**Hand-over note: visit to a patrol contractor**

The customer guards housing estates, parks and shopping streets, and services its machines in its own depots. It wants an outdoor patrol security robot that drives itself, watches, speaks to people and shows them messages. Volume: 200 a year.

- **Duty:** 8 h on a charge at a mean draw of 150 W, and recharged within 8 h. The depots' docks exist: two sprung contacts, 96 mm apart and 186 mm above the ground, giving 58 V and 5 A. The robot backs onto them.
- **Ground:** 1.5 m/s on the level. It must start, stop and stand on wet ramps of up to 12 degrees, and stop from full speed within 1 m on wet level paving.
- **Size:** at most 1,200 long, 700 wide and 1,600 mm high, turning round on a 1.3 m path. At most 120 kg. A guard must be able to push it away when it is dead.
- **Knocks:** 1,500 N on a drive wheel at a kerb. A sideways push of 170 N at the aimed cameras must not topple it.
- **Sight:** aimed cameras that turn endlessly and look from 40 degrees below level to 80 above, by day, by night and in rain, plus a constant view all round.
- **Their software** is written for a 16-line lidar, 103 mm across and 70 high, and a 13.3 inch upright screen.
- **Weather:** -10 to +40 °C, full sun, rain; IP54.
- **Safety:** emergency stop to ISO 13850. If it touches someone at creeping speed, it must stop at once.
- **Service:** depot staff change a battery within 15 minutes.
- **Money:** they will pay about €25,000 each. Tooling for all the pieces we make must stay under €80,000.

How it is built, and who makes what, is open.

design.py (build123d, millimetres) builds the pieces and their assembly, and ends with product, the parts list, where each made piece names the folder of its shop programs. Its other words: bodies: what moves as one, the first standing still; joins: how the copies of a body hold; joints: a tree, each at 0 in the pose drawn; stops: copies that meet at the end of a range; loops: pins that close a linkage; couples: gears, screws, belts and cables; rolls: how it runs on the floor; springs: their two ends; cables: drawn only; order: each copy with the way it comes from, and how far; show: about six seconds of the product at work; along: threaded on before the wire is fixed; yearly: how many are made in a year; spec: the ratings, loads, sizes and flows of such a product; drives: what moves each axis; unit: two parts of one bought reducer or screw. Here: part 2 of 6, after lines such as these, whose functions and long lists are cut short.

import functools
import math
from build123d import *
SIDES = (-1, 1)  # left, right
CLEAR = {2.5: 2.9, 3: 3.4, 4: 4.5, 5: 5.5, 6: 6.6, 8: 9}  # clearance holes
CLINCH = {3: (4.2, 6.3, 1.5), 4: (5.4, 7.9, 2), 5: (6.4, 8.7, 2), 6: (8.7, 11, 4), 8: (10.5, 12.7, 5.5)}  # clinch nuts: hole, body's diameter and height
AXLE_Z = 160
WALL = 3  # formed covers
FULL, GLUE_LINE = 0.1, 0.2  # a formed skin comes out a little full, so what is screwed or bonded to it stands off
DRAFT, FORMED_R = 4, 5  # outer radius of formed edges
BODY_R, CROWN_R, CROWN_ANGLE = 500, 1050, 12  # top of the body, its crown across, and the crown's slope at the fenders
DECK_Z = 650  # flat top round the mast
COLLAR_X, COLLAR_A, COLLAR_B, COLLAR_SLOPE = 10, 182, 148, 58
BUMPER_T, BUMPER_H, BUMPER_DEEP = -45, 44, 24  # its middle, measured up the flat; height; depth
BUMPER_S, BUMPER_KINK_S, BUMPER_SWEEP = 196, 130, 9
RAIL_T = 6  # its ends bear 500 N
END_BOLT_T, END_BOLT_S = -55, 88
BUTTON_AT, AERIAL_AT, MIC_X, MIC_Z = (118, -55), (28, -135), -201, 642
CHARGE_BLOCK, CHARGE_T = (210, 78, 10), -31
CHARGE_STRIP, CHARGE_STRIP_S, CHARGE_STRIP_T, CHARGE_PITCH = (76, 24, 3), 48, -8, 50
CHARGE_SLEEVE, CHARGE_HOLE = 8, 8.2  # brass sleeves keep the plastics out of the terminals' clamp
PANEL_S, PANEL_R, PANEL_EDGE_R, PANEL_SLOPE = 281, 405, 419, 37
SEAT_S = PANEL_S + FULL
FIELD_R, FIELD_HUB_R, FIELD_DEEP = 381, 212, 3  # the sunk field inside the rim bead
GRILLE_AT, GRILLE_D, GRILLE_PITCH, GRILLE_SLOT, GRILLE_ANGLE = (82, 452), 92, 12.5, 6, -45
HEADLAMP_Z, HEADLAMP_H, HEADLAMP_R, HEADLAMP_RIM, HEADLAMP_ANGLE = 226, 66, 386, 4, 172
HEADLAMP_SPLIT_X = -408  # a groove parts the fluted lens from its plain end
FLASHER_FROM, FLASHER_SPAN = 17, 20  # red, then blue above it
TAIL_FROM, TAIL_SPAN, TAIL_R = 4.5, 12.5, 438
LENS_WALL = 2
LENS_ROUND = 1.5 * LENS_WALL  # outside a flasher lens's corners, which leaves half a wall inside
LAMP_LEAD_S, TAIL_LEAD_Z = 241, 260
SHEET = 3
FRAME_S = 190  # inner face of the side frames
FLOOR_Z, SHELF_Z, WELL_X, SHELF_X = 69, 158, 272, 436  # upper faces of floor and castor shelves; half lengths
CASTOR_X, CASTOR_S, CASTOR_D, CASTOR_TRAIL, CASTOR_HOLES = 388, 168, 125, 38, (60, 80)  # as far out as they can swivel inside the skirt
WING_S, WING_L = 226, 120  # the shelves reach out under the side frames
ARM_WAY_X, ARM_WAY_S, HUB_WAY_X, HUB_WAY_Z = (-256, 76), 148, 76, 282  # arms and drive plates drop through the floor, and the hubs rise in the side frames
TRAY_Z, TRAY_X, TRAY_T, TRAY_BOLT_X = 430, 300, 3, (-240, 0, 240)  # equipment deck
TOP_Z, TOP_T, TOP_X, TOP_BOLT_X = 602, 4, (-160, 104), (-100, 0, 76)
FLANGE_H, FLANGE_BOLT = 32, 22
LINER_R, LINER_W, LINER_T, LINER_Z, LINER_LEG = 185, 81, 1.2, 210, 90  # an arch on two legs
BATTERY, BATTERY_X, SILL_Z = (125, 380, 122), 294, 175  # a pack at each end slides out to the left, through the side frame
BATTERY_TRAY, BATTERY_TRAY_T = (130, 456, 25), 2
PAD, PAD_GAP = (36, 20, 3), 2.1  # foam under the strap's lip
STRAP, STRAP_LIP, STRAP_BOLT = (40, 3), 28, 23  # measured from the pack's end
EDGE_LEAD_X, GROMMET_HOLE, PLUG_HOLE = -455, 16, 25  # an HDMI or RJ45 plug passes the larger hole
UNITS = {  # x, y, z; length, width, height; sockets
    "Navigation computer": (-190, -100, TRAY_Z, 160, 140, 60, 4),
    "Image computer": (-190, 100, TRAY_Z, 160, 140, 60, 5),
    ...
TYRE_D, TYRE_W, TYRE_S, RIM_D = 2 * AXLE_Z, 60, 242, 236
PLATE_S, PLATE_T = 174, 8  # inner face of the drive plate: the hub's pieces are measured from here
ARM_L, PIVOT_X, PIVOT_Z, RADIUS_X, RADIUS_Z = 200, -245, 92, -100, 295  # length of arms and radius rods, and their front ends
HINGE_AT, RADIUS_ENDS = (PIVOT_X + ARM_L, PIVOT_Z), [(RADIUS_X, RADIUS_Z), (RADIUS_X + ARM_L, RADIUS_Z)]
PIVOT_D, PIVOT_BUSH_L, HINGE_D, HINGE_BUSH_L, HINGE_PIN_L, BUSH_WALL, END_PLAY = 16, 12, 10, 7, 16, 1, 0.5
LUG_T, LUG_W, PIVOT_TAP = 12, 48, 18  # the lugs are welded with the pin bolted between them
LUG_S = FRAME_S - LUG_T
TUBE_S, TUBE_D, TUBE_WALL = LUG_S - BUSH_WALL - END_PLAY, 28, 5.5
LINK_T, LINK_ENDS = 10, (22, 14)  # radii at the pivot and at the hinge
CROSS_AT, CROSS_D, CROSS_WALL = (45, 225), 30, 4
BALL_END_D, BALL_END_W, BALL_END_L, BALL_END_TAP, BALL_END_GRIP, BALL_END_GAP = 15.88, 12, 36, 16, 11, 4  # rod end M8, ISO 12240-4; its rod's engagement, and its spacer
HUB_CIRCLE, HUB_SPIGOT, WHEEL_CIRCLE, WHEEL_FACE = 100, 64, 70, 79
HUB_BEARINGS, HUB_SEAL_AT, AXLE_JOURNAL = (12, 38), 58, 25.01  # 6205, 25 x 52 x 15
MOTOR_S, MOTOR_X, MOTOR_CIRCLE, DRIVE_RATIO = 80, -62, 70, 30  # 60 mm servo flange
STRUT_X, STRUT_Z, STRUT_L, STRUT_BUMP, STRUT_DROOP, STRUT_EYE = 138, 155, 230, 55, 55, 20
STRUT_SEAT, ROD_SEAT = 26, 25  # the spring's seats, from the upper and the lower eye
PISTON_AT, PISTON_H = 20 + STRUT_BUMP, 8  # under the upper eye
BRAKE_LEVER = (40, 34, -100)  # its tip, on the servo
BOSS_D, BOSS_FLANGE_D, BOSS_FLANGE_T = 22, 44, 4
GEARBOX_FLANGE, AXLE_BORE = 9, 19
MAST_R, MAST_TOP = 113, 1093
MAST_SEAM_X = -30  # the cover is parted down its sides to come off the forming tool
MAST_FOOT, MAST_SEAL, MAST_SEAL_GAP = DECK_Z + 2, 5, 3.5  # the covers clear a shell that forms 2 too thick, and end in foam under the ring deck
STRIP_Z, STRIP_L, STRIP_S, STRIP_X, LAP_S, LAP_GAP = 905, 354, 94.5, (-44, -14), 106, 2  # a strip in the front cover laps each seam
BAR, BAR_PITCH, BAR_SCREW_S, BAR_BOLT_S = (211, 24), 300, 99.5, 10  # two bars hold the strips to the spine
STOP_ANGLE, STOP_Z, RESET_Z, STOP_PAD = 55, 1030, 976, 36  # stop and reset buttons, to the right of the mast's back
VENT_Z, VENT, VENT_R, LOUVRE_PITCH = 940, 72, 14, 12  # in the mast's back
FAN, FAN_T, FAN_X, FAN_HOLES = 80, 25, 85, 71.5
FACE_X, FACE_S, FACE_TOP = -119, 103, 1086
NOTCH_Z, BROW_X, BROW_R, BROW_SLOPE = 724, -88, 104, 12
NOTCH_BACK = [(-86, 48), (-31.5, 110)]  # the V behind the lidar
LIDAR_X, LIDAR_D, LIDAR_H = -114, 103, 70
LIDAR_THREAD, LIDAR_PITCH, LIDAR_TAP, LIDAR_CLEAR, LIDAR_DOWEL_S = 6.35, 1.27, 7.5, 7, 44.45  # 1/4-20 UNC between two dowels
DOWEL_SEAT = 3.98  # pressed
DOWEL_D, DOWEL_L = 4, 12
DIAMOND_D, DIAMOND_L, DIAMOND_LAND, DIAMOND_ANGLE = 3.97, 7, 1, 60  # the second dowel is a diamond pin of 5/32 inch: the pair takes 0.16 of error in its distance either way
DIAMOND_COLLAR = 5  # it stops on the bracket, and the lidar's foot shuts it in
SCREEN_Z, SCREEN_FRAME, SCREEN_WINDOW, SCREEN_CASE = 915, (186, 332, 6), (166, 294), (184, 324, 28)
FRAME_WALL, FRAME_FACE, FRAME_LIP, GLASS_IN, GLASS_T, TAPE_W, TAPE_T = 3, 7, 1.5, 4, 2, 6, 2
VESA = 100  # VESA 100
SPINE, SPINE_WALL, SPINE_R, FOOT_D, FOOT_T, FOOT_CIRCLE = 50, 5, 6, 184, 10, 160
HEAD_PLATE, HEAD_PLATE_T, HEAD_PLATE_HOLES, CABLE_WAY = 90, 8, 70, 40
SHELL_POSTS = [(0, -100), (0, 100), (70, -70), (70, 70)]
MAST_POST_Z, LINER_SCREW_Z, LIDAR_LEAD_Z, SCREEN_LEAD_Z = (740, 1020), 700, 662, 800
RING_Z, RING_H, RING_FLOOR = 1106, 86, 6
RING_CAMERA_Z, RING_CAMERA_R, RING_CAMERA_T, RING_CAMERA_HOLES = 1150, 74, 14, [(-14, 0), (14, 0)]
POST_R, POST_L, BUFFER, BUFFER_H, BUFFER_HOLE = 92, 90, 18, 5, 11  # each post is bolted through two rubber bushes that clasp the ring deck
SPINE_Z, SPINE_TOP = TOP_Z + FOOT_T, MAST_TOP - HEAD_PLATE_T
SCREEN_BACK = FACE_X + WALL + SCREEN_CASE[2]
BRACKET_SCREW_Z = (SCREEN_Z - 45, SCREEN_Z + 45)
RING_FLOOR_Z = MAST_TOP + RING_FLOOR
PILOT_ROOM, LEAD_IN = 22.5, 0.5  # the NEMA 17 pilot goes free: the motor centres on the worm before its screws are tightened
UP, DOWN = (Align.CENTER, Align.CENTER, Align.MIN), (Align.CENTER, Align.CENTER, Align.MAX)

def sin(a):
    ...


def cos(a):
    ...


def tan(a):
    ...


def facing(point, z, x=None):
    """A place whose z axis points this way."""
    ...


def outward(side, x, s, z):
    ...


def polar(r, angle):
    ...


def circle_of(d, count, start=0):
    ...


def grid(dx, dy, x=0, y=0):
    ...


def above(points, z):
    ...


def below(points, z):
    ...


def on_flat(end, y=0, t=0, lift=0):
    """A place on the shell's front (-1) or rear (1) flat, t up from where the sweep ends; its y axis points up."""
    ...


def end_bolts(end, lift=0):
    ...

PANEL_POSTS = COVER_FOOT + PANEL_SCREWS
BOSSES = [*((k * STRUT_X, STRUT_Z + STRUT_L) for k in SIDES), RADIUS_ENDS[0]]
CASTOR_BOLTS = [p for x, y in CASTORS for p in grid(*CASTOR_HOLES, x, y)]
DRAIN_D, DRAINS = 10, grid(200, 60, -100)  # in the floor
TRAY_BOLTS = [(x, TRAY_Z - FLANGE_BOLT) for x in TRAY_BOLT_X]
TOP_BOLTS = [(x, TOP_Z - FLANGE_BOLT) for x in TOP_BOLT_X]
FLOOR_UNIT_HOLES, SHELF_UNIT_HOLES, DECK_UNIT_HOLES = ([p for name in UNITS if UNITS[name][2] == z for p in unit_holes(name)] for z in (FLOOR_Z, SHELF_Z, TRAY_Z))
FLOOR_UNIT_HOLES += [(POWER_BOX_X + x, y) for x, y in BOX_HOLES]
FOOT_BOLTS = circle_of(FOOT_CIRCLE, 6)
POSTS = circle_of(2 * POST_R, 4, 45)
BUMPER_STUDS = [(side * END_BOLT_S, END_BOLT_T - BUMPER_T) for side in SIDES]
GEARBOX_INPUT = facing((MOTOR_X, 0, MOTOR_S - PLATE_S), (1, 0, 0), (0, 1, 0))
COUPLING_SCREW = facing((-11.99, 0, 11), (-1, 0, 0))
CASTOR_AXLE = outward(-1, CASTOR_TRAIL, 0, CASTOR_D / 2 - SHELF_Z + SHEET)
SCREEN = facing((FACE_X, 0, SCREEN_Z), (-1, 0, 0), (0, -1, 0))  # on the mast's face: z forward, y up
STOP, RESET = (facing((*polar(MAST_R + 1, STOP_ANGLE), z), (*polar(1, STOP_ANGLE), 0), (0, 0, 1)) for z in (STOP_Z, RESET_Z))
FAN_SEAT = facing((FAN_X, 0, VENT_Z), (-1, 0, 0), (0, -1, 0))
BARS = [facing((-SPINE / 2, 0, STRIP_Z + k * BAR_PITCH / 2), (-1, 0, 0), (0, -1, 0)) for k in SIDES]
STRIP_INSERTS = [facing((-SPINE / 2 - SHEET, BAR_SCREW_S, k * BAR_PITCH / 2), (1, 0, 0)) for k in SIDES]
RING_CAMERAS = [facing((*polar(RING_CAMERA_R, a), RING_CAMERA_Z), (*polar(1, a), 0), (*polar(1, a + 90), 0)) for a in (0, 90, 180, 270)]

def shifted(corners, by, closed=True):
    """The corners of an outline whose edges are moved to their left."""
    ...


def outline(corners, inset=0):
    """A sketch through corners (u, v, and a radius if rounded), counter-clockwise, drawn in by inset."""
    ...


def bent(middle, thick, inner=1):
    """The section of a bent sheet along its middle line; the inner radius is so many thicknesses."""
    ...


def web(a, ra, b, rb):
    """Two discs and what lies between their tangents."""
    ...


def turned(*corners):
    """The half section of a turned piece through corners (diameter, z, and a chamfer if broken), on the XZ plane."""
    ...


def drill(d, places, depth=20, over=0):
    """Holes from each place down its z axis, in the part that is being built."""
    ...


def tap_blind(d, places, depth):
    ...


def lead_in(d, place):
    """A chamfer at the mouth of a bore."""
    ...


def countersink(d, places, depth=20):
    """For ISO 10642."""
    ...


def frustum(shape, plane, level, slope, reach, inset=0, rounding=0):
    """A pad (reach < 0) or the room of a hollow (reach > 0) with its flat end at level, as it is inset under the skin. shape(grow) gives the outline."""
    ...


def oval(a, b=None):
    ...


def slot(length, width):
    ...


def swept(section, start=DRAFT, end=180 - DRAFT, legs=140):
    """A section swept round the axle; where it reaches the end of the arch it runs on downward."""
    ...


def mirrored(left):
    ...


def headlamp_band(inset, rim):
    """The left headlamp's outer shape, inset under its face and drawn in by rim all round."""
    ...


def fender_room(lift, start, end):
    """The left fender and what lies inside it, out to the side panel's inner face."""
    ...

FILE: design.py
@functools.cache
def make_left_headlamp_lens():
    with BuildPart() as flutes:
        with Locations(*[(HEADLAMP_SPLIT_X, -250, HEADLAMP_Z + 9 * k) for k in range(-2, 3)]):
            Box(200, 100, 1.5, align=(Align.MAX, Align.CENTER, Align.CENTER))
        with Locations((HEADLAMP_SPLIT_X, -250, HEADLAMP_Z)):
            Box(2, 100, HEADLAMP_H)
        add(headlamp_band(0.5, 0), mode=Mode.SUBTRACT)
    with BuildPart() as lens:
        add(headlamp_band(0, HEADLAMP_RIM + 0.05))
        add(headlamp_band(LENS_WALL, 0), mode=Mode.SUBTRACT)
        add(flutes.part, mode=Mode.SUBTRACT)
    return lens.part


def make_right_headlamp_lens():
    return mirrored(make_left_headlamp_lens())


def lamp_place(side, angle):
    """For a lamp that is drawn on the left side, about the level of the axle at the back."""
    return Pos(0, 0, AXLE_Z) * Rot(0, -angle, 0) * Rot(90 + 90 * side, 0, 0) * Pos(0, 0, -AXLE_Z)


def make_corner_leds():
    """A flexible LED panel on the fender's corner."""
    with BuildPart() as leds:
        add(fender_room(1.2, -5, 5))
        add(fender_room(FULL, -6, 6), mode=Mode.SUBTRACT)
        with Locations((BODY_R, -LAMP_LEAD_S - 4, AXLE_Z)):
            Box(200, 16, 44, mode=Mode.INTERSECT)
    return leds.part


def tail_body(inset=0):
    with BuildPart() as part:
        add(swept(outline([(-231, 420), (-233, 483.5), (-252.5, 475.3, 36), (-261.3, 449), (-262.5, 420)], inset), -TAIL_SPAN, TAIL_SPAN))
        for end in SIDES:  # draft
            split(bisect_by=Plane((TAIL_R, 0, AXLE_Z + end * (TAIL_R * sin(TAIL_SPAN / 2) - inset)), z_dir=(sin(2), 0, end * cos(2))), keep=Keep.BOTTOM)
        split(bisect_by=Plane.YZ.offset(TAIL_R))
    return part.part


def make_tail_lens():
    with BuildPart() as lens:
        add(tail_body())
        add(tail_body(LENS_WALL), mode=Mode.SUBTRACT)
        add(fender_room(GLUE_LINE, -TAIL_SPAN, TAIL_SPAN), mode=Mode.SUBTRACT)
    return lens.part


def flasher_body(inset=0):
    half = FLASHER_SPAN / 2
    with BuildPart() as part:
        add(swept(outline([(-250, 371), (-250, 447), (-261.5, 446.7), (-PANEL_S - 5, 409, 10), (-PANEL_S - 5, 372.3)], inset), -half - 1, half + 1))
        for end in SIDES:  # draft
            way = Vector(-sin(half) * cos(2), -sin(2), end * cos(half) * cos(2))
            split(bisect_by=Plane(Vector(0, -258, AXLE_Z) - way * inset, z_dir=way), keep=Keep.BOTTOM)
        back = part.faces().sort_by(Axis.Y)[-1]
        blend = part.faces().filter_by(GeomType.TORUS)[0].edges().filter_by(GeomType.CIRCLE)
        fillet([edge for edge in part.edges() if edge not in back.edges() + blend], LENS_ROUND - inset)
    return part.part


def flasher_seat():
    """The side panel's field, bead and edge, and the fender beyond."""
    field_s, edge_r = PANEL_S - FIELD_DEEP, PANEL_EDGE_R + 0.5
    edge_s = PANEL_S + 0.3 - (edge_r - PANEL_R) * tan(PANEL_SLOPE)
    return swept(outline([(-200, 300), (-200, 520), (-258.3, 520), (-258.3, 447), (-266.8, edge_r + 0.5), (-edge_s, edge_r), (-SEAT_S, PANEL_R + 0.3), (-SEAT_S, FIELD_R + 3.5), (-field_s, FIELD_R - 1.5), (-field_s, 300)]), -25, 25)


def make_flasher_lens():
    """It sits on the side panel's bead and reaches over the fender."""
    with BuildPart() as lens:
        add(flasher_body())
        add(flasher_body(LENS_WALL), mode=Mode.SUBTRACT)
        add(flasher_seat(), mode=Mode.SUBTRACT)
    return lens.part


def make_flasher_leds():
    half = FLASHER_SPAN / 2 - 1
    with BuildPart() as leds:
        add(swept(outline([(-SEAT_S, 391), (-SEAT_S, 401), (-SEAT_S - 1.4, 401), (-SEAT_S - 1.4, 391)]), -half, half))
    return leds.part


def make_speaker_ring():
    """Bonded behind the grille; takes a 102 mm loudspeaker."""
    with BuildPart() as ring:
        with BuildSketch():
            RectangleRounded(104, 104, 10)
            Circle(GRILLE_D / 2 + 1, mode=Mode.SUBTRACT)
        extrude(amount=10)
        Cylinder(GRILLE_D / 2 + 4, 0.6, align=UP, mode=Mode.SUBTRACT)  # seat of the mesh
        drill(2.8, above(grid(82, 82), 10), 9)
    return ring.part


def make_microphone_housing():
    with BuildPart() as housing:
        with Locations(facing((MIC_X, 0, MIC_Z), (-1, 0, 0))):
            Cylinder(11, 33, align=DOWN)
        fillet(housing.edges().filter_by(GeomType.CIRCLE), 2)
        add(frustum(oval(COLLAR_A, COLLAR_B), Plane((COLLAR_X, 0, 0)), DECK_Z, COLLAR_SLOPE, -50, -GLUE_LINE), mode=Mode.SUBTRACT)
        drill(14.1, [facing((MIC_X, 0, MIC_Z), (-1, 0, 0))], 8)
        drill(5.5, [facing((MIC_X, 0, MIC_Z), (-1, 0, 0))], 28)
    return housing.part


def bumper_line(lift):
    """In plan, on the flat's own axes: across, and outward."""
    drop = (BUMPER_S - BUMPER_KINK_S) * tan(BUMPER_SWEEP)
    return shifted([(-BUMPER_S, -drop), (-BUMPER_KINK_S, 0), (BUMPER_KINK_S, 0), (BUMPER_S, -drop)], lift, False)


def make_bumper_rail():
    with BuildPart() as rail:
        extrude(Plane.XZ * bent(bumper_line(RAIL_T / 2), RAIL_T), BUMPER_H / 2 - 2, both=True)
        drill(6, above(BUMPER_STUDS, RAIL_T))  # clinch studs
        drill(6.6, [Pos(0, END_BOLT_T - BUMPER_T, RAIL_T)])  # the safety edge's lead
    return rail.part


def make_safety_edge():
    back, front = bumper_line(RAIL_T), bumper_line(RAIL_T + BUMPER_DEEP)
    with BuildPart() as edge:
        extrude(Plane.XZ * outline([*back, (*front[3], 14), (*front[2], 400), (*front[1], 400), (*front[0], 14)]), BUMPER_H / 2, both=True)
        chamfer([e for e in edge.edges() if abs(abs(e.center().Y) - BUMPER_H / 2) < 0.01 and e.center().Z > 10 and abs(e.center().X) < 5], 8)
    return edge.part


def make_charge_block():
    length, width, thick = CHARGE_BLOCK
    with BuildPart() as block:
        with BuildSketch():
            RectangleRounded(length, width, 8)
        extrude(amount=thick)
        drill(CLEAR[6], above([(side * END_BOLT_S, END_BOLT_T - CHARGE_T) for side in SIDES], thick))
        drill(CHARGE_HOLE, above([(side * CHARGE_STRIP_S + k * CHARGE_PITCH / 2, CHARGE_STRIP_T - CHARGE_T) for side in SIDES for k in SIDES], thick))
    return block.part


def make_charge_strip():
    length, width, thick = CHARGE_STRIP
    with BuildPart() as strip:
        with BuildSketch():
            RectangleRounded(length, width, 4)
        extrude(amount=thick)
        countersink(4, above([(k * CHARGE_PITCH / 2, 0) for k in SIDES], thick))
    return strip.part


# ---------------------------------------------------------------- chassis

def make_bottom_deck():
    """A well for the drives and their electrics, a castor shelf at each end, and lips that the shell is bolted to."""
    half = SHEET / 2
    lip_end = on_flat(1, 0, END_BOLT_T - 16, -WALL - half).position
    lip_x = lip_end.X - (SHELF_Z - half - lip_end.Z) * tan(DRAFT)
    rear = [(WELL_X + half, FLOOR_Z - half), (WELL_X + half, SHELF_Z - half), (lip_x, SHELF_Z - half), (lip_end.X, lip_end.Z)]
    wing = [(510, 108), (470, 108, 5), (CASTOR_X + WING_L / 2, WING_S, 8), (CASTOR_X - WING_L / 2, WING_S, 8), (WELL_X + 24, FRAME_S, 5)]
    (front, back), lug = ARM_WAY_X, PIVOT_X + LUG_W / 2 + 6
    way = [(back, FRAME_S), (back, ARM_WAY_S, 10), (front, ARM_WAY_S, 10), (front, LUG_S - 2, 3), (lug, LUG_S - 2, 5), (lug, FRAME_S)]
    right = wing + way + [(-c[0], *c[1:]) for c in wing[::-1]]
    plan = right + [(c[0], -c[1], *c[2:]) for c in right[::-1]]
    with BuildPart() as deck:
        extrude(Plane.XZ * bent([(-x, z) for x, z in rear[::-1]] + rear, SHEET), WING_S + 5, both=True)
        extrude(outline(plan), 200, dir=(0, 0, 1), mode=Mode.INTERSECT)
        drill(CLINCH[8][0], above(CASTOR_BOLTS, SHELF_Z), SHEET)
        drill(CLINCH[4][0], above(FLOOR_UNIT_HOLES, FLOOR_Z) + above(SHELF_UNIT_HOLES, SHELF_Z), SHEET)
        drill(CLINCH[6][0], end_bolts(1, -WALL), SHEET, 1)
        drill(CLEAR[6], end_bolts(-1, -WALL), SHEET, 1)
        drill(DRAIN_D, above(DRAINS, FLOOR_Z))
        drill(GROMMET_HOLE, [on_flat(-1, 0, END_BOLT_T, -WALL), Pos(EDGE_LEAD_X, 0, SHELF_Z)], SHEET, 1)  # the safety edge's lead
    return deck.part


def make_battery_tray():
    """A channel across the sills of both side frames; the pack slides on z = 0."""
    (width, length, high), thick = BATTERY_TRAY, BATTERY_TRAY_T
    x = (width - thick) / 2
    with BuildPart() as tray:
        extrude(Plane.XZ * bent([(-x, high - thick), (-x, -thick / 2), (x, -thick / 2), (x, high - thick)], thick), length / 2, both=True)
        drill(CLINCH[6][0], above([(0, side * (BATTERY[1] / 2 + STRAP_BOLT)) for side in SIDES], 0))
        drill(80, above([(0, k * 115) for k in (-1, 0, 1)], 0))  # they drain and lighten it
    return tray.part


def make_side_frame():
    foot, way = FLOOR_Z - SHEET - 6, BATTERY_TRAY[0] / 2 + 4.5
    rear = [(HUB_WAY_X, HUB_WAY_Z, 40), (HUB_WAY_X, foot, 8), (WELL_X + 9, foot, 5), (WELL_X + 9, SHELF_Z, 5), (SHELF_X, SHELF_Z, 5), (SHELF_X, 250, 20), (335, 440, 60), (150, TOP_Z, 20)]
    lower = [(BATTERY_X - way, SILL_Z, 4), (BATTERY_X + way, SILL_Z, 4), (BATTERY_X + way, 314, 12), (302, 388, 12), (170, 388, 8), (170, 330, 40)]
    upper = [(14, 442, 12), (235, 442, 8), (125, 536, 12), (14, 536, 12)]
    with BuildPart() as frame:
        with BuildSketch():
            add(outline(rear + [(-x, z, r) for x, z, r in rear[::-1]]))
            for window in (lower, upper):  # with the side panel off, a hand reaches the plugs, fuses and screws through these
                add(outline(window), mode=Mode.SUBTRACT)
                add(outline([(-x, z, r) for x, z, r in window[::-1]]), mode=Mode.SUBTRACT)
        extrude(amount=SHEET)
        drill(CLINCH[5][0], above(PANEL_POSTS, SHEET))
        drill(CLEAR[6], above(TRAY_BOLTS + TOP_BOLTS, SHEET))
        drill(BOSS_D + 0.2, above(BOSSES, SHEET))
        drill(CLEAR[8], above([(PIVOT_X, PIVOT_Z)], SHEET))
    return frame.part


def make_pivot_lug():
    with BuildPart() as lug:
        with BuildSketch():
            add(outline([(-LUG_W / 2, FLOOR_Z - PIVOT_Z), (LUG_W / 2, FLOOR_Z - PIVOT_Z), (14, 15, 14), (-14, 15, 14)]))
        extrude(amount=LUG_T)
        drill(CLEAR[8], [Pos(0, 0, LUG_T)])
    return lug.part


def make_strut_boss():
    """Its flange is welded all round to the outside of the side frame, and spreads the moment of a strut or a radius rod."""
    seat = FRAME_S + SHEET - PLATE_S
    with BuildPart() as boss:
        revolve(turned((8, 0), (BOSS_D, 0, 0.5), (BOSS_D, seat), (BOSS_FLANGE_D, seat), (BOSS_FLANGE_D, seat + BOSS_FLANGE_T, 0.5), (8, seat + BOSS_FLANGE_T)))
    return boss.part


def make_battery_strap():
    """Bolted to the tray, it stops the pack's end and reaches over its top."""
    width, thick = STRAP
    y, top = 0.5 + thick / 2, BATTERY[2] + PAD_GAP + thick / 2
    with BuildPart() as strap:
        extrude(Plane.YZ * bent([(-STRAP_LIP, top), (y, top), (y, thick / 2), (STRAP_BOLT + 12, thick / 2)], thick), width / 2, both=True)
        drill(CLEAR[6], [Pos(0, STRAP_BOLT, thick)])
    return strap.part


def make_battery_pad():
    with BuildPart() as pad:
        Box(*PAD, align=DOWN)
    return pad.part


def make_wheel_liner():
    with BuildPart() as liner:
        with BuildSketch(Plane.XZ):
            with Locations((LINER_R, 0)):
                Rectangle(LINER_T, LINER_W, align=Align.MIN)
        revolve(revolution_arc=180)
        with Locations(*[(k * (LINER_R + LINER_T / 2), -LINER_LEG / 2) for k in SIDES]):
            Box(LINER_T, LINER_LEG, LINER_W, align=UP)
    return liner.part


def tray(x0, x1, thick):
    """A deck between the side frames with four flanges turned down; its upper face lies on z = 0."""
    half, short = thick / 2, 2 * thick + 1
    with BuildPart() as deck:
        extrude(Plane.YZ.offset(x0 + short) * bent([(half - FRAME_S, -FLANGE_H), (half - FRAME_S, -half), (FRAME_S - half, -half), (FRAME_S - half, -FLANGE_H)], thick), x1 - x0 - 2 * short, dir=(1, 0, 0))
        extrude(Plane.XZ * bent([(x0 + half, -FLANGE_H), (x0 + half, -half), (x1 - half, -half), (x1 - half, -FLANGE_H)], thick), FRAME_S - short, both=True)
    return deck.part


def make_equipment_deck():
    with BuildPart() as deck:
        add(tray(-TRAY_X, TRAY_X, TRAY_T))
        with BuildSketch():  # air for the units' undersides
            for x, y, z, length, width, _, _ in UNITS.values():
                if z == TRAY_Z:
                    with Locations((x, y)):
                        RectangleRounded(length - 24, width - 28, 10)
        extrude(amount=-TRAY_T, mode=Mode.SUBTRACT)
        drill(CLINCH[4][0], above(DECK_UNIT_HOLES, 0), TRAY_T)
        drill(CLINCH[6][0], [outward(side, x, FRAME_S, -FLANGE_BOLT) for side in SIDES for x in TRAY_BOLT_X], TRAY_T)
    return deck.part


def make_top_deck():
    with BuildPart() as deck:
        add(tray(*TOP_X, TOP_T))
        drill(CABLE_WAY, [Pos()])
        drill(CLEAR[8], above(FOOT_BOLTS, 0))
        drill(CLINCH[5][0], above(SHELL_POSTS, 0))
        drill(20, [Pos(LIDAR_X, 0)])  # for the lidar bolt's key
        drill(GROMMET_HOLE, [Pos(*AERIAL_AT)])
        drill(CLINCH[6][0], [outward(side, x, FRAME_S, -FLANGE_BOLT) for side in SIDES for x in TOP_BOLT_X], TOP_T)
    return deck.part


def make_lidar_bracket():
    half = [(56, DECK_Z - WALL - TOP_Z - SHEET / 2), (56, SHEET / 2), (82, SHEET / 2)]
    with BuildPart() as bracket:
        extrude(Plane.YZ.offset(-30) * bent([(-y, z) for y, z in half[::-1]] + half, SHEET), 46, dir=(1, 0, 0))
        drill(LIDAR_CLEAR, above([(0, 0)], DECK_Z - TOP_Z))
        drill(DOWEL_SEAT, above([(0, side * LIDAR_DOWEL_S) for side in SIDES], DECK_Z - TOP_Z))
    return bracket.part


def make_diamond_pin():
    """Its lands lie along x, square to the line between the two dowels."""
    long = math.sqrt(DIAMOND_D**2 - DIAMOND_LAND**2) + DIAMOND_LAND / tan(DIAMOND_ANGLE / 2)
    wide, head = long * tan(DIAMOND_ANGLE / 2), DOWEL_L - DIAMOND_L
    with BuildPart() as pin:
        revolve(turned((0, 0), (DOWEL_D, 0, 0.3), (DOWEL_D, SHEET), (DIAMOND_COLLAR, SHEET), (DIAMOND_COLLAR, head), (DIAMOND_D, head), (DIAMOND_D, DOWEL_L, LEAD_IN), (0, DOWEL_L)))
        with BuildSketch(Plane.XY.offset(DOWEL_L)):
            Circle(DOWEL_D)
            Polygon((long / 2, 0), (0, wide / 2), (-long / 2, 0), (0, -wide / 2), align=None, mode=Mode.SUBTRACT)
        extrude(amount=-DIAMOND_L, mode=Mode.SUBTRACT)
    return pin.part


def make_lidar_spacer():
    with BuildPart() as spacer:
        Cylinder(LIDAR_D / 2 - 0.5, WALL, align=UP)
        drill(LIDAR_CLEAR, [Pos(0, 0, WALL)])
        drill(CLEAR[DIAMOND_COLLAR], above([(0, side * LIDAR_DOWEL_S) for side in SIDES], WALL))
    return spacer.part


# ---------------------------------------------------------------- drive modules

def make_drive_plate():
    """One side of the drive carrier, about the axle."""
    hinge_ear, cross, top, *ears = [(x, z - AXLE_Z) for x, z in (HINGE_AT, CROSS_AT, RADIUS_ENDS[1], (-STRUT_X, STRUT_Z), (STRUT_X, STRUT_Z))]
    with BuildPart() as plate:
        with BuildSketch():
            Circle(60)
            add(web((0, 0), 44, hinge_ear, 14))
            add(web((0, 0), 52, top, 12))
            for ear in ears:
                add(web((0, 0), 24, ear, 12))
        extrude(amount=PLATE_T)
        drill(HUB_SPIGOT, above([(0, 0)], PLATE_T))
        drill(CROSS_D + 0.2, above([cross], PLATE_T))
        drill(6, above(circle_of(HUB_CIRCLE, 8), PLATE_T))
        drill(HINGE_D + 2 * BUSH_WALL, above([hinge_ear], PLATE_T))
        drill(8, above([top, *ears], PLATE_T))
    return plate.part


def make_inner_link():
    """An arm of the swing frame; x runs along it from the pivot."""
    with BuildPart() as link:
        extrude(web((0, 0), LINK_ENDS[0], (ARM_L, 0), LINK_ENDS[1]), LINK_T, dir=(0, 0, 1))
        drill(TUBE_D + 0.2, [Pos(0, 0, LINK_T)])
        drill(8, [Pos(ARM_L, 0, LINK_T)])
    return link.part


def make_pivot_tube():
    """It ties both arms against roll. The seats of its two bushes are reamed in line after welding."""
    with BuildPart() as tube:
        with BuildSketch():
            Circle(TUBE_D / 2)
            Circle(TUBE_D / 2 - TUBE_WALL, mode=Mode.SUBTRACT)
        extrude(amount=TUBE_S, both=True)
        for mouth in above([(0, 0)], TUBE_S) + below([(0, 0)], -TUBE_S):
            drill(PIVOT_D + 2 * BUSH_WALL, [mouth], PIVOT_BUSH_L + 2)
            lead_in(PIVOT_D + 2 * BUSH_WALL, mouth)
    return tube.part


def make_pivot_pin():
    """One ground bar through both bushes, bolted between the lugs."""
    with BuildPart() as pin:
        revolve(turned((0, -LUG_S), (PIVOT_D, -LUG_S, LEAD_IN), (PIVOT_D, LUG_S, LEAD_IN), (0, LUG_S)))
        tap_blind(8, above([(0, 0)], LUG_S) + below([(0, 0)], -LUG_S), PIVOT_TAP)
    return pin.part


def make_rod_end():
    """Its ball's bore runs along y, and its shank down."""
    with BuildPart() as end:
        Cylinder(11, 9, rotation=(90, 0, 0))
        with Locations((0, 0, -BALL_END_L)):
            Cylinder(6.25, BALL_END_L - 9.5, align=UP)
        with BuildSketch(Plane.XY.offset(-BALL_END_L)):
            RegularPolygon(7, 6, major_radius=False)
        extrude(amount=5)
        drill(8, below([(0, 0)], -BALL_END_L), BALL_END_TAP)
        Sphere(BALL_END_D / 2 + 0.03, mode=Mode.SUBTRACT)
    return end.part


def make_rod_end_ball():
    with BuildPart() as ball:
        Sphere(BALL_END_D / 2)
        Box(BALL_END_D, BALL_END_W, BALL_END_D, mode=Mode.INTERSECT)
        Cylinder(4, BALL_END_W, rotation=(90, 0, 0), mode=Mode.SUBTRACT)
    return ball.part


def make_cross_tube():
    """Welded into both drive plates."""
    with BuildPart() as tube:
        with BuildSketch():
            Circle(CROSS_D / 2)
            Circle(CROSS_D / 2 - CROSS_WALL, mode=Mode.SUBTRACT)
        extrude(amount=PLATE_S + PLATE_T, both=True)
    return tube.part


def make_hub_carrier():
    seat, clip = HUB_BEARINGS[0], HUB_BEARINGS[1] + 15
    with BuildPart() as carrier:
        revolve(turned((50, 0, 0.5), (HUB_SPIGOT - 0.04, 0, 0.8), (HUB_SPIGOT - 0.04, PLATE_T), (116, PLATE_T, 0.5), (116, PLATE_T + 10, 1), (68, PLATE_T + 10), (68, 66, 1),
                       (52, 66, 1), (52, clip + 2.15), (55, clip + 2.15), (55, clip), (52, clip), (52, seat), (44, seat), (44, 4), (50, 4)))  # DIN 472 groove; 50 pilot of the gearbox
        drill(CLEAR[6], above(circle_of(HUB_CIRCLE, 4), PLATE_T + 10), 10)
    return carrier.part


def make_axle():
    seat, shoulder = HUB_BEARINGS[0], HUB_BEARINGS[1] + 15
    with BuildPart() as axle:
        revolve(turned((14, 7, 0.5), (AXLE_JOURNAL, 7, 0.8), (AXLE_JOURNAL, seat - 1.3), (23.9, seat - 1.3), (23.9, seat), (AXLE_JOURNAL, seat), (AXLE_JOURNAL, shoulder), (32, shoulder), (32, 56), (35, 57.5),  # DIN 471 groove
                       (35, WHEEL_FACE - 10), (88, WHEEL_FACE - 10, 0.5), (88, WHEEL_FACE, 0.5), (39.95, WHEEL_FACE), (39.95, WHEEL_FACE + 5, 0.8), (AXLE_BORE, WHEEL_FACE + 5, 0.5), (AXLE_BORE, 40), (14, 40)))
        with Locations((0, 0, 7)):  # keyway, DIN 6885
            Box(9.3, 5, 33, align=(Align.MIN, Align.CENTER, Align.MIN), mode=Mode.SUBTRACT)
        drill(8, above(circle_of(WHEEL_CIRCLE, 6), WHEEL_FACE), 10)
    return axle.part


def make_axle_cap():
    """Shuts the axle's bore, so that no water runs along the keyway to the bearings."""
    with BuildPart() as cap:
        revolve(turned((0, 0), (AXLE_BORE, 0, 0.4), (AXLE_BORE, -6, 0.6), (AXLE_BORE - 3, -6), (AXLE_BORE - 3, -1.5), (0, -1.5)))
    return cap.part


def make_bearing_spacer():
    length = HUB_BEARINGS[1] - HUB_BEARINGS[0] - 15
    with BuildPart() as spacer:
        revolve(turned((25.2, 0, 0.3), (32, 0, 0.3), (32, length, 0.3), (25.2, length, 0.3)))
    return spacer.part


def make_gearbox_case():
    with BuildPart() as case:
        with BuildSketch():
            RectangleRounded(86, 86, 6)
        extrude(amount=-GEARBOX_FLANGE)
        Cylinder(24.98, 3, align=UP)
        Cylinder(30, PLATE_S - MOTOR_S + 32, align=DOWN)
        with Locations(GEARBOX_INPUT):
            Box(60, 60, 16, align=UP)
            Cylinder(27, -MOTOR_X, align=UP)
        drill(CLEAR[6], above(circle_of(HUB_CIRCLE, 4, 45), 0), GEARBOX_FLANGE)
        drill(14.4, [Pos(0, 0, 3)], 106)
        drill(48, [Pos(0, 0, -10)], 44)
        mouth = GEARBOX_INPUT * Rot(180, 0, 0)
        drill(50, [mouth], 4)
        drill(26, [mouth], 55)
        drill(6, [GEARBOX_INPUT * COUPLING_SCREW], 50, 20)  # for the coupling screw's key
        drill(5, [mouth * Pos(*p) for p in circle_of(MOTOR_CIRCLE, 4, 45)], 12)
    return case.part


def make_gearbox_output():
    with BuildPart() as shaft:
        revolve(turned((0, -101), (13.98, -101), (13.98, -52), (46, -52), (46, -10.2), (14.01, -10.2), (14.01, 35, 0.6), (0, 35)))  # 14 k6
        with Locations((4, 0, 9)):  # key 5 x 5
            Box(5, 4.98, 24, align=(Align.MIN, Align.CENTER, Align.MIN))
    return shaft.part


def make_gearbox_input():
    with BuildPart() as coupling:
        revolve(turned((14, 6), (25.6, 6), (25.6, 46), (14, 54), (0, 54), (0, 31), (14, 31)))
        with Locations((0, 0, 6)):  # keyway
            Box(9.3, 5, 25, align=(Align.MIN, Align.CENTER, Align.MIN), mode=Mode.SUBTRACT)
        drill(5, [COUPLING_SCREW], 6, 2)
    return coupling.part


def servo_block(top, length, plug):
    """A length of the servo's square body, with room for the flange screws and a socket on its +x side."""
    with BuildPart() as block:
        with BuildSketch(Plane.XY.offset(top)):
            Rectangle(60, 60)
            with Locations(*grid(60, 60)):
                RectangleRounded(21, 21, 4, mode=Mode.SUBTRACT)
        extrude(amount=-length)
        with Locations((30, 0, top - length + 14)):
            Box(20, plug, plug)
    return block.part


def make_servo_stator():
    with BuildPart() as stator:
        add(servo_block(-8, 80, 18))
        Box(60, 60, 8, align=DOWN)
        Cylinder(24.98, 3, align=UP)
        drill(CLEAR[5], above(circle_of(MOTOR_CIRCLE, 4, 45), 0), 8)
        drill(14.4, [Pos(0, 0, 3)], 91)
        drill(31, [Pos(0, 0, -14)], 64)
    return stator.part


def make_servo_brake():
    with BuildPart() as brake:
        add(servo_block(-88, 35, 12))
        with Locations(BRAKE_LEVER):  # hand release
            Box(50, 8, 10, align=(Align.MAX, Align.CENTER, Align.CENTER))
        drill(14.4, [Pos(0, 0, -88)], 35)
    return brake.part


def make_servo_encoder():
    with BuildPart() as encoder:
        add(servo_block(-123, 25, 14))
        drill(14.4, [Pos(0, 0, -123)], 15)
    return encoder.part

def make_servo_rotor():
    with BuildPart() as rotor:
        revolve(turned((0, -135), (14, -135), (14, -77.8), (30, -77.8), (30, -14.2), (13.98, -14.2), (13.98, 30, 0.6), (0, 30)))
        with Locations((4, 0, 8)):  # key 5 x 5
            Box(5, 4.98, 20, align=(Align.MIN, Align.CENTER, Align.MIN))
    return rotor.part


def make_wheel_rim():
    z0, z1 = TYRE_S - PLATE_S - TYRE_W / 2 + 4, TYRE_S - PLATE_S + TYRE_W / 2 - 4
    with BuildPart() as rim:
        revolve(turned((40, WHEEL_FACE, 0.5), (RIM_D - 10, WHEEL_FACE), (RIM_D - 10, z0), (RIM_D, z0), (RIM_D, z1), (RIM_D - 10, z1), (RIM_D - 10, WHEEL_FACE + 6), (40, WHEEL_FACE + 6)))
        drill(CLEAR[8], above(circle_of(WHEEL_CIRCLE, 6), WHEEL_FACE + 6))
        drill(56, above(circle_of(156, 6, 30), WHEEL_FACE + 6))
    return rim.part


def make_tyre():
    z = TYRE_S - PLATE_S
    with BuildPart() as tyre:
        revolve(Plane.XZ * outline([(RIM_D / 2, z - TYRE_W / 2, 4), (TYRE_D / 2, z - TYRE_W / 2, 14), (TYRE_D / 2, z + TYRE_W / 2, 14), (RIM_D / 2, z + TYRE_W / 2, 4)]))
        with Locations(*[Rot(0, 0, 10 * k + 2.5 * side) * Pos(TYRE_D / 2, 0, z + side * TYRE_W / 2) for k in range(36) for side in SIDES]):  # tread
            Box(18, 6, 34, mode=Mode.SUBTRACT)
    return tyre.part


def strut_eye():
    with BuildPart() as eye:
        Cylinder(11, STRUT_EYE - 0.2, rotation=(90, 0, 0))
    return eye.part


def make_strut_body():
    """Hangs from its upper eye; the piston's travel in it ends the wheel's."""
    top, bottom = STRUT_BUMP - PISTON_AT, -PISTON_AT - PISTON_H - STRUT_DROOP
    with BuildPart() as tube:
        add(strut_eye())
        revolve(turned((0, -8), (14, -8), (14, -15), (24, -18), (24, 6 - STRUT_SEAT), (38, 6 - STRUT_SEAT), (38, -STRUT_SEAT), (24, -STRUT_SEAT), (24, bottom - 7, 1),
                       (8.2, bottom - 7), (8.2, bottom), (18, bottom), (18, top), (0, top)))
        Cylinder(5.03, 30, rotation=(90, 0, 0), mode=Mode.SUBTRACT)
    return tube.part


def make_strut_rod():
    top = STRUT_L - PISTON_AT
    with BuildPart() as rod:
        add(strut_eye())
        revolve(turned((0, 8), (14, 8), (14, ROD_SEAT - 3), (38, ROD_SEAT - 3), (38, ROD_SEAT), (27, ROD_SEAT), (26, ROD_SEAT + 3), (8, ROD_SEAT + 3),
                       (8, top - PISTON_H), (17.8, top - PISTON_H), (17.8, top), (0, top)))
        Cylinder(5.03, 30, rotation=(90, 0, 0), mode=Mode.SUBTRACT)
    return rod.part


def make_castor_plate():
    with BuildPart() as plate:
        with BuildSketch():
            RectangleRounded(85, 100, 7.5)
        extrude(amount=-3)
        revolve(turned((0, -2), (46, -2), (46, -3), (59, -8), (12, -8), (12, -17.2), (18, -17.2), (12, -20), (0, -20)))  # upper race and king pin
        drill(9, above(grid(*CASTOR_HOLES), 0), 3)
    return plate.part


def make_castor_fork():
    axle = CASTOR_AXLE.position
    with BuildPart() as fork:
        extrude(Plane.YZ * bent([(-23.5, -120), (-23.5, -15.5), (23.5, -15.5), (23.5, -120)], 3), 70, both=True)
        extrude(Plane.XZ * outline([(-32, -13), (-32, -25), (axle.X - 8, axle.Z - 14, 10), (axle.X + 14, axle.Z - 14, 12), (axle.X + 14, axle.Z + 6), (32, -25), (32, -13)]), 30, both=True, mode=Mode.INTERSECT)
        revolve(turned((12.2, -14), (64, -14), (59, -8.2), (12.2, -8.2)))  # lower race
        drill(12.2, [Pos()], 18)
        with Locations(CASTOR_AXLE):
            Cylinder(5, 60)
        for side in SIDES:  # bolt head and nut
            with BuildSketch(Plane(CASTOR_AXLE).offset(side * 25)):
                RegularPolygon(8, 6, major_radius=False)
            extrude(amount=side * 6.5)
    return fork.part


def make_castor_wheel():
    with BuildPart() as wheel:
        revolve(turned((10.2, -21.8), (22, -21.8), (22, -7), (83, -7), (95, -18.5), (CASTOR_D, -18.5, 4), (CASTOR_D, 18.5, 4), (95, 18.5), (83, 7), (22, 7), (22, 21.8), (10.2, 21.8)))
    return wheel.part


# ---------------------------------------------------------------- mast


def make_spine_foot():
    with BuildPart() as foot:
        Cylinder(FOOT_D / 2, FOOT_T, align=UP)
        drill(CABLE_WAY, [Pos(0, 0, FOOT_T)])
        drill(CLEAR[8], above(FOOT_BOLTS, FOOT_T))
    return foot.part


def make_spine():
    with BuildPart() as spine:
        with BuildSketch():
            RectangleRounded(SPINE, SPINE, SPINE_R)
            RectangleRounded(SPINE - 2 * SPINE_WALL, SPINE - 2 * SPINE_WALL, SPINE_R - SPINE_WALL, mode=Mode.SUBTRACT)
        extrude(amount=SPINE_TOP - SPINE_Z)
        drill(PLUG_HOLE, [facing((-SPINE / 2, 0, z - SPINE_Z), (-1, 0, 0)) for z in (LIDAR_LEAD_Z, SCREEN_LEAD_Z)], SPINE_WALL)
        drill(5, [facing((k * SPINE / 2, 0, z - SPINE_Z), (k, 0, 0)) for k, levels in ((-1, BRACKET_SCREW_Z), (1, MAST_POST_Z)) for z in levels], SPINE_WALL)
        drill(5, [outward(side, 0, SPINE / 2, LINER_SCREW_Z - SPINE_Z) for side in SIDES], SPINE_WALL)
        drill(5, [Pos(0, side * BAR_BOLT_S, -SPINE_Z) * at for at in BARS for side in SIDES], SPINE_WALL)
    return spine.part


def make_spine_head():
    with BuildPart() as plate:
        with BuildSketch():
            RectangleRounded(HEAD_PLATE, HEAD_PLATE, 8)
        extrude(amount=HEAD_PLATE_T)
        drill(CABLE_WAY, [Pos(0, 0, HEAD_PLATE_T)])
        drill(6, above(grid(HEAD_PLATE_HOLES, HEAD_PLATE_HOLES), HEAD_PLATE_T))
    return plate.part


def make_screen_bracket():
    half = [(-SPINE / 2 - 1, 32), (SCREEN_BACK + 1, 32), (SCREEN_BACK + 1, VESA / 2 + 12)]
    with BuildPart() as bracket:
        extrude(bent([(x, -y) for x, y in half[::-1]] + half, 2), VESA / 2 + 12, both=True)
        drill(CLEAR[5], [facing((-SPINE / 2, 0, z - SCREEN_Z), (1, 0, 0)) for z in BRACKET_SCREW_Z], 2)
        drill(CLEAR[4], [facing((SCREEN_BACK + 2, y, z), (1, 0, 0)) for y, z in grid(VESA, VESA)], 2)
    return bracket.part


def make_monitor():
    with BuildPart() as monitor:
        Box(*SCREEN_CASE, align=DOWN)
        fillet(monitor.edges().filter_by(Axis.Z), 4)
        with Locations((0, SCREEN_LEAD_Z - SCREEN_Z, -SCREEN_CASE[2])):  # HDMI and supply sockets
            Box(40, 14, 4, align=DOWN)
        drill(4, below(grid(VESA, VESA), -SCREEN_CASE[2]), 8)
    return monitor.part


def screen_outline(inset):
    with BuildSketch() as sketch:
        RectangleRounded(SCREEN_FRAME[0] - 2 * inset, SCREEN_FRAME[1] - 2 * inset, 3)
    return sketch.sketch


def make_screen_bezel():
    """Of the cover's own plastic, and solvent-welded to it. It guards the glass's edges, and its lip keeps the glass captive."""
    high = SCREEN_FRAME[2]
    with BuildPart() as bezel:
        extrude(screen_outline(0) - screen_outline(FRAME_FACE), high, dir=(0, 0, 1))
        extrude(screen_outline(FRAME_WALL), high - FRAME_LIP, dir=(0, 0, 1), mode=Mode.SUBTRACT)
    return bezel.part


def make_screen_seal():
    with BuildPart() as seal:
        extrude(screen_outline(GLASS_IN) - screen_outline(GLASS_IN + TAPE_W), TAPE_T, dir=(0, 0, 1))
    return seal.part


def make_screen_glass():
    with BuildPart() as glass:
        extrude(screen_outline(GLASS_IN), GLASS_T, dir=(0, 0, 1))
    return glass.part


def mast_plan(inset=0):
    """Flat in front, widest at the seam."""
    return outline([(0, 118.5), (FACE_X, FACE_S, 8), (FACE_X, -FACE_S, 8), (0, -118.5), (30, 0)], inset)


@functools.cache
def mast_front_body(inset=0):
    with BuildPart() as part:
        extrude(Plane.XY.offset(NOTCH_Z - 20) * mast_plan(inset), 400, dir=(0, 0, 1))
        split(bisect_by=Plane((FACE_X, 0, FACE_TOP - inset), z_dir=(-sin(2), 0, cos(2))), keep=Keep.BOTTOM)
        fillet(part.faces().sort_by(Axis.Z)[-1].edges().filter_by(lambda edge: edge.center().X < 0), 5 - inset)
        with Locations((0, 0, FACE_TOP - 20)):  # upstand under the ring deck
            Cylinder(MAST_R - 5 - inset, 45, align=UP)
        revolve(Pos(BROW_X, 0, 0) * Plane.YZ.location * brow_section(inset), Axis((BROW_X, 0, 0), (0, 0, 1)), 180)
    return part.part


def brow_section(inset):
    with BuildSketch() as sketch:
        add(outline([(-10, NOTCH_Z - 20), (BROW_R, NOTCH_Z - 20), (BROW_R, NOTCH_Z + 9, 6), (-10, NOTCH_Z + 9 + (BROW_R + 10) * tan(BROW_SLOPE))], inset))
        Rectangle(200, 800, align=Align.MIN, mode=Mode.INTERSECT)
    return sketch.sketch


def make_mast_front_cover():
    with BuildPart() as cover:
        add(mast_front_body())
        add(mast_front_body(WALL), mode=Mode.SUBTRACT)
        with Locations((MAST_SEAM_X - 0.3, 0, NOTCH_Z)):
            Box(200, 300, MAST_TOP - MAST_SEAL_GAP - NOTCH_Z, align=(Align.MAX, Align.CENTER, Align.MIN), mode=Mode.INTERSECT)
        with BuildSketch(Plane(SCREEN)):
            RectangleRounded(*SCREEN_WINDOW, 4)
        extrude(amount=-WALL, mode=Mode.SUBTRACT)
    return cover.part


def mast_rear_plan(inset=0):
    r = MAST_R - inset
    x, y = polar(r, 87)
    with BuildSketch() as sketch:
        with BuildLine():
            ThreePointArc((x, -y), (r, 0), (x, y))
            Polyline((x, y), (-60, y + (x + 60) * tan(3)), (-60, -y - (x + 60) * tan(3)), (x, -y))
        make_face()
    return sketch.sketch


@functools.cache
def mast_rear_body(inset=0):
    with BuildPart() as part:
        extrude(Plane.XY.offset(DECK_Z - 20) * mast_rear_plan(inset), MAST_TOP - DECK_Z + 40, dir=(0, 0, 1))
        add(frustum(slot(STOP_Z - RESET_Z + STOP_PAD, STOP_PAD), Plane(STOP * Pos((RESET_Z - STOP_Z) / 2, 0)), 0, 28, -8, inset, FORMED_R))  # flat for the buttons
    return part.part


def mast_rear_holes():
    return [(CLEAR[5], [facing((MAST_R, 0, z), (1, 0, 0)) for z in MAST_POST_Z]), (22.5, [STOP]), (16.5, [RESET])]


def make_mast_rear_cover():
    with BuildPart() as cover:
        add(mast_rear_body())
        add(mast_rear_body(WALL - FULL), mode=Mode.SUBTRACT)
        with Locations((MAST_SEAM_X + 0.3, 0, MAST_FOOT)):
            Box(200, 300, MAST_TOP - MAST_SEAL_GAP - MAST_FOOT, align=(Align.MIN, Align.CENTER, Align.MIN), mode=Mode.INTERSECT)
        with BuildSketch(Plane(FAN_SEAT)):
            RectangleRounded(VENT, VENT, VENT_R)
        extrude(amount=-40, mode=Mode.SUBTRACT)
        for d, places in mast_rear_holes():
            drill(d, places, 5, 1)
    return cover.part


def make_vent_louvre():
    """Bonded into the rear cover, it carries the fan; its slats fall outward and shed the rain. z runs inward from the fan's seat, y up."""
    deep, mast = MAST_R - FAN_X, FAN_SEAT.inverse() * Pos(0, 0, VENT_Z)
    with BuildPart() as way:
        with BuildSketch():
            RectangleRounded(VENT - 4, VENT - 4, VENT_R - 2)
        extrude(amount=-deep)
        with Locations(*[Pos(0, k * LOUVRE_PITCH, 10 - deep) * Rot(-35, 0, 0) for k in range(-2, 3)]):
            Box(FAN, 1.6, 26, mode=Mode.SUBTRACT)
    with BuildPart() as flange:
        Box(FAN, FAN, deep, align=DOWN)
        with Locations(mast):
            Cylinder(MAST_R - WALL - FULL, 2 * FAN, rotation=(0, 0, 180), mode=Mode.INTERSECT)
    with BuildPart() as louvre:
        with BuildSketch():
            RectangleRounded(VENT - 0.6, VENT - 0.6, VENT_R - 0.3)
        extrude(amount=-deep - 1)
        with Locations(mast):
            Cylinder(MAST_R, 2 * FAN, rotation=(0, 0, 180), mode=Mode.INTERSECT)
        add(flange.part)
        add(way.part, mode=Mode.SUBTRACT)
        drill(2.8, above(grid(FAN_HOLES, FAN_HOLES), 0), 9)
    return louvre.part


def lap_line(x):
    """The rear cover's inner face beside the right seam."""
    x0, y0 = polar(MAST_R - WALL + FULL, 87)
    return y0 + (x0 - x) * tan(3)


def make_seam_strip():
    """Bonded in the front cover: its tongue laps the seam, and its flange is screwed to the bars from behind."""
    (front, back), seam, face = STRIP_X, MAST_SEAM_X - 0.3, -SPINE / 2 - SHEET
    with BuildPart() as strip:
        with BuildSketch():
            add(outline([(front + 6, STRIP_S), (face, STRIP_S), (face, LAP_S), (back, LAP_S), (back, lap_line(back) - LAP_GAP), (seam, lap_line(seam) - LAP_GAP), (seam, MAST_R), (front, MAST_R), (front, LAP_S)]))
            add(mast_plan(WALL + FULL), mode=Mode.INTERSECT)
        extrude(amount=STRIP_L / 2, both=True)
        drill(5, STRIP_INSERTS, 8)  # heat-set inserts
    return strip.part


def make_seam_seal():
    """Foam 3 thick in a gap of 2."""
    ends = (MAST_SEAM_X + 0.5, STRIP_X[1] - 0.5)
    with BuildPart() as seal:
        extrude(outline([(x, lap_line(x) - LAP_GAP + rise) for rise, xs in ((0, ends), (3, ends[::-1])) for x in xs]), STRIP_L / 2, both=True)
    return seal.part


def make_cover_bar():
    with BuildPart() as bar:
        with BuildSketch():
            RectangleRounded(*BAR, 4)
        extrude(amount=SHEET)
        drill(CLEAR[5], above([(side * BAR_BOLT_S, 0) for side in SIDES], SHEET))
        drill(CLEAR[4], above([(side * BAR_SCREW_S, 0) for side in SIDES], SHEET))
    return bar.part


def make_mast_seal():
    """Stuck under the ring deck, over the upper edges of both covers."""
    with BuildPart() as seal:
        with BuildSketch():
            add(mast_rear_plan())
            split(bisect_by=Plane.YZ.offset(MAST_SEAM_X - 6))
            Circle(MAST_R - 1)
            Circle(POST_R + BUFFER / 2 + 1, mode=Mode.SUBTRACT)
        extrude(amount=-MAST_SEAL)
    return seal.part


def make_notch_liner():
    """A V behind the lidar, a roof over it, and two tabs on the spine."""
    roof = NOTCH_Z - 2
    with BuildPart() as liner:
        with BuildSketch(Plane.XY.offset(roof)):
            add(mast_plan(WALL + 0.4))
            with Locations((BROW_X, 0)):
                Circle(BROW_R - WALL - 0.4)
            split(bisect_by=Plane.YZ.offset(MAST_SEAM_X - 0.3), keep=Keep.BOTTOM)
        extrude(amount=3)
        with BuildSketch(Plane.XY.offset(MAST_FOOT)):
            half = [*NOTCH_BACK, (MAST_SEAM_X - 0.3, NOTCH_BACK[1][1])]
            add(outline([(x, -y) for x, y in half] + half[::-1]))
            half = [(x + 4, y) for x, y in NOTCH_BACK]
            add(outline([(x, -y) for x, y in half] + half[::-1]) - Pos(LIDAR_X, 0) * oval(LIDAR_D / 2)(6), mode=Mode.SUBTRACT)
            with Locations((LIDAR_X, 0)):
                Circle(LIDAR_D / 2 + 3, mode=Mode.SUBTRACT)
        extrude(amount=roof + 0.5 - MAST_FOOT)
        with Locations(*[(-65, side * (SPINE / 2 + 2), LINER_SCREW_Z - 14) for side in SIDES]):
            Box(80, 4, roof + 3 - LINER_SCREW_Z + 14, align=(Align.MIN, Align.CENTER, Align.MIN))
        drill(CLEAR[5], [outward(side, 0, SPINE / 2 + 4, LINER_SCREW_Z) for side in SIDES], 4)
        with BuildSketch(Plane.YZ.offset(-50)):  # a notch that drops over the lidar's lead
            with Locations((0, MAST_FOOT)):
                SlotCenterToCenter(2 * (LIDAR_LEAD_Z - MAST_FOOT), 12, rotation=90)
        extrude(amount=-12, mode=Mode.SUBTRACT)
    return liner.part


def make_lidar_base():
    with BuildPart() as base:
        revolve(turned((0, 0), (LIDAR_D, 0, 1), (LIDAR_D, 17), (0, 17)))
        drill(LIDAR_THREAD, below([(0, 0)], 0), LIDAR_TAP)
        drill(4.05, below([(0, side * LIDAR_DOWEL_S) for side in SIDES], 0), 7)
    return base.part


def make_lidar_window():
    with BuildPart() as window:
        revolve(turned((0, 17), (LIDAR_D - 2, 17), (LIDAR_D - 2, LIDAR_H - 12), (LIDAR_D, LIDAR_H - 12), (LIDAR_D, LIDAR_H, 2), (0, LIDAR_H)))
    return window.part


def make_ring_deck():
    """Its rim is the white step under the camera ring."""
    rim, lip = RING_Z - MAST_TOP, 2 * (MAST_R - WALL) - 0.6
    with BuildPart() as deck:
        revolve(turned((CABLE_WAY, 0, 0.5), (2 * MAST_R, 0, 0.5), (2 * MAST_R, rim, 0.5), (lip, rim), (lip, rim + 4, 0.5), (lip - 5, rim + 4, 0.5), (lip - 5, RING_FLOOR), (CABLE_WAY, RING_FLOOR, 0.5)))
        drill(CLEAR[6], above(grid(HEAD_PLATE_HOLES, HEAD_PLATE_HOLES), RING_FLOOR))
        drill(BUFFER_HOLE, above(POSTS, RING_FLOOR))
    return deck.part


def make_camera_carrier():
    r, top = RING_CAMERA_R - 1, RING_CAMERA_Z + 21 - RING_FLOOR_Z
    cameras = [Pos(0, 0, -RING_FLOOR_Z) * at for at in RING_CAMERAS]
    with BuildPart() as carrier:
        for plane in (Plane.XZ, Plane.YZ):
            extrude(plane * bent([(-r, top), (-r, 1), (r, 1), (r, top)], 2), 21, both=True)
        with BuildSketch():
            RectangleRounded(HEAD_PLATE, HEAD_PLATE, 8)
        extrude(amount=2)
        drill(CABLE_WAY, [Pos(0, 0, 2)])
        drill(CLEAR[6], above(grid(HEAD_PLATE_HOLES, HEAD_PLATE_HOLES), 2))
        drill(CLINCH[3][0], [at * Pos(*p) for at in cameras for p in RING_CAMERA_HOLES], 2)
        drill(10, [at * Pos(0, -13) for at in cameras], 2)
    return carrier.part


def make_ring_camera():
    with BuildPart() as camera:
        Box(42, 42, RING_CAMERA_T, align=UP)
        fillet(camera.edges().filter_by(Axis.Z), 4)
        revolve(turned((0, 14), (20, 14), (20, 20), (14, 20), (14, 27), (17, 27), (17, 32), (12, 32), (0, 31)))  # M12 lens
        drill(CLEAR[3], above(RING_CAMERA_HOLES, RING_CAMERA_T))
        with Locations((0, -13)):  # socket
            Box(7, 5, 4, align=DOWN)
    return camera.part


def make_camera_ring():
    """Smoked: it looks black from outside, and the four cameras see through it."""
    with BuildPart() as ring:
        Cylinder(MAST_R, RING_H, align=UP)
        Cylinder(MAST_R - WALL, RING_H, align=UP, mode=Mode.SUBTRACT)
    return ring.part


def make_ring_seal():
    """Foam 3 thick in a gap of 2, so that the head still floats on its isolators."""
    with BuildPart() as seal:
        Cylinder(MAST_R - 0.5, 3, align=DOWN)
        Cylinder(MAST_R - 6, 3, align=DOWN, mode=Mode.SUBTRACT)
    return seal.part
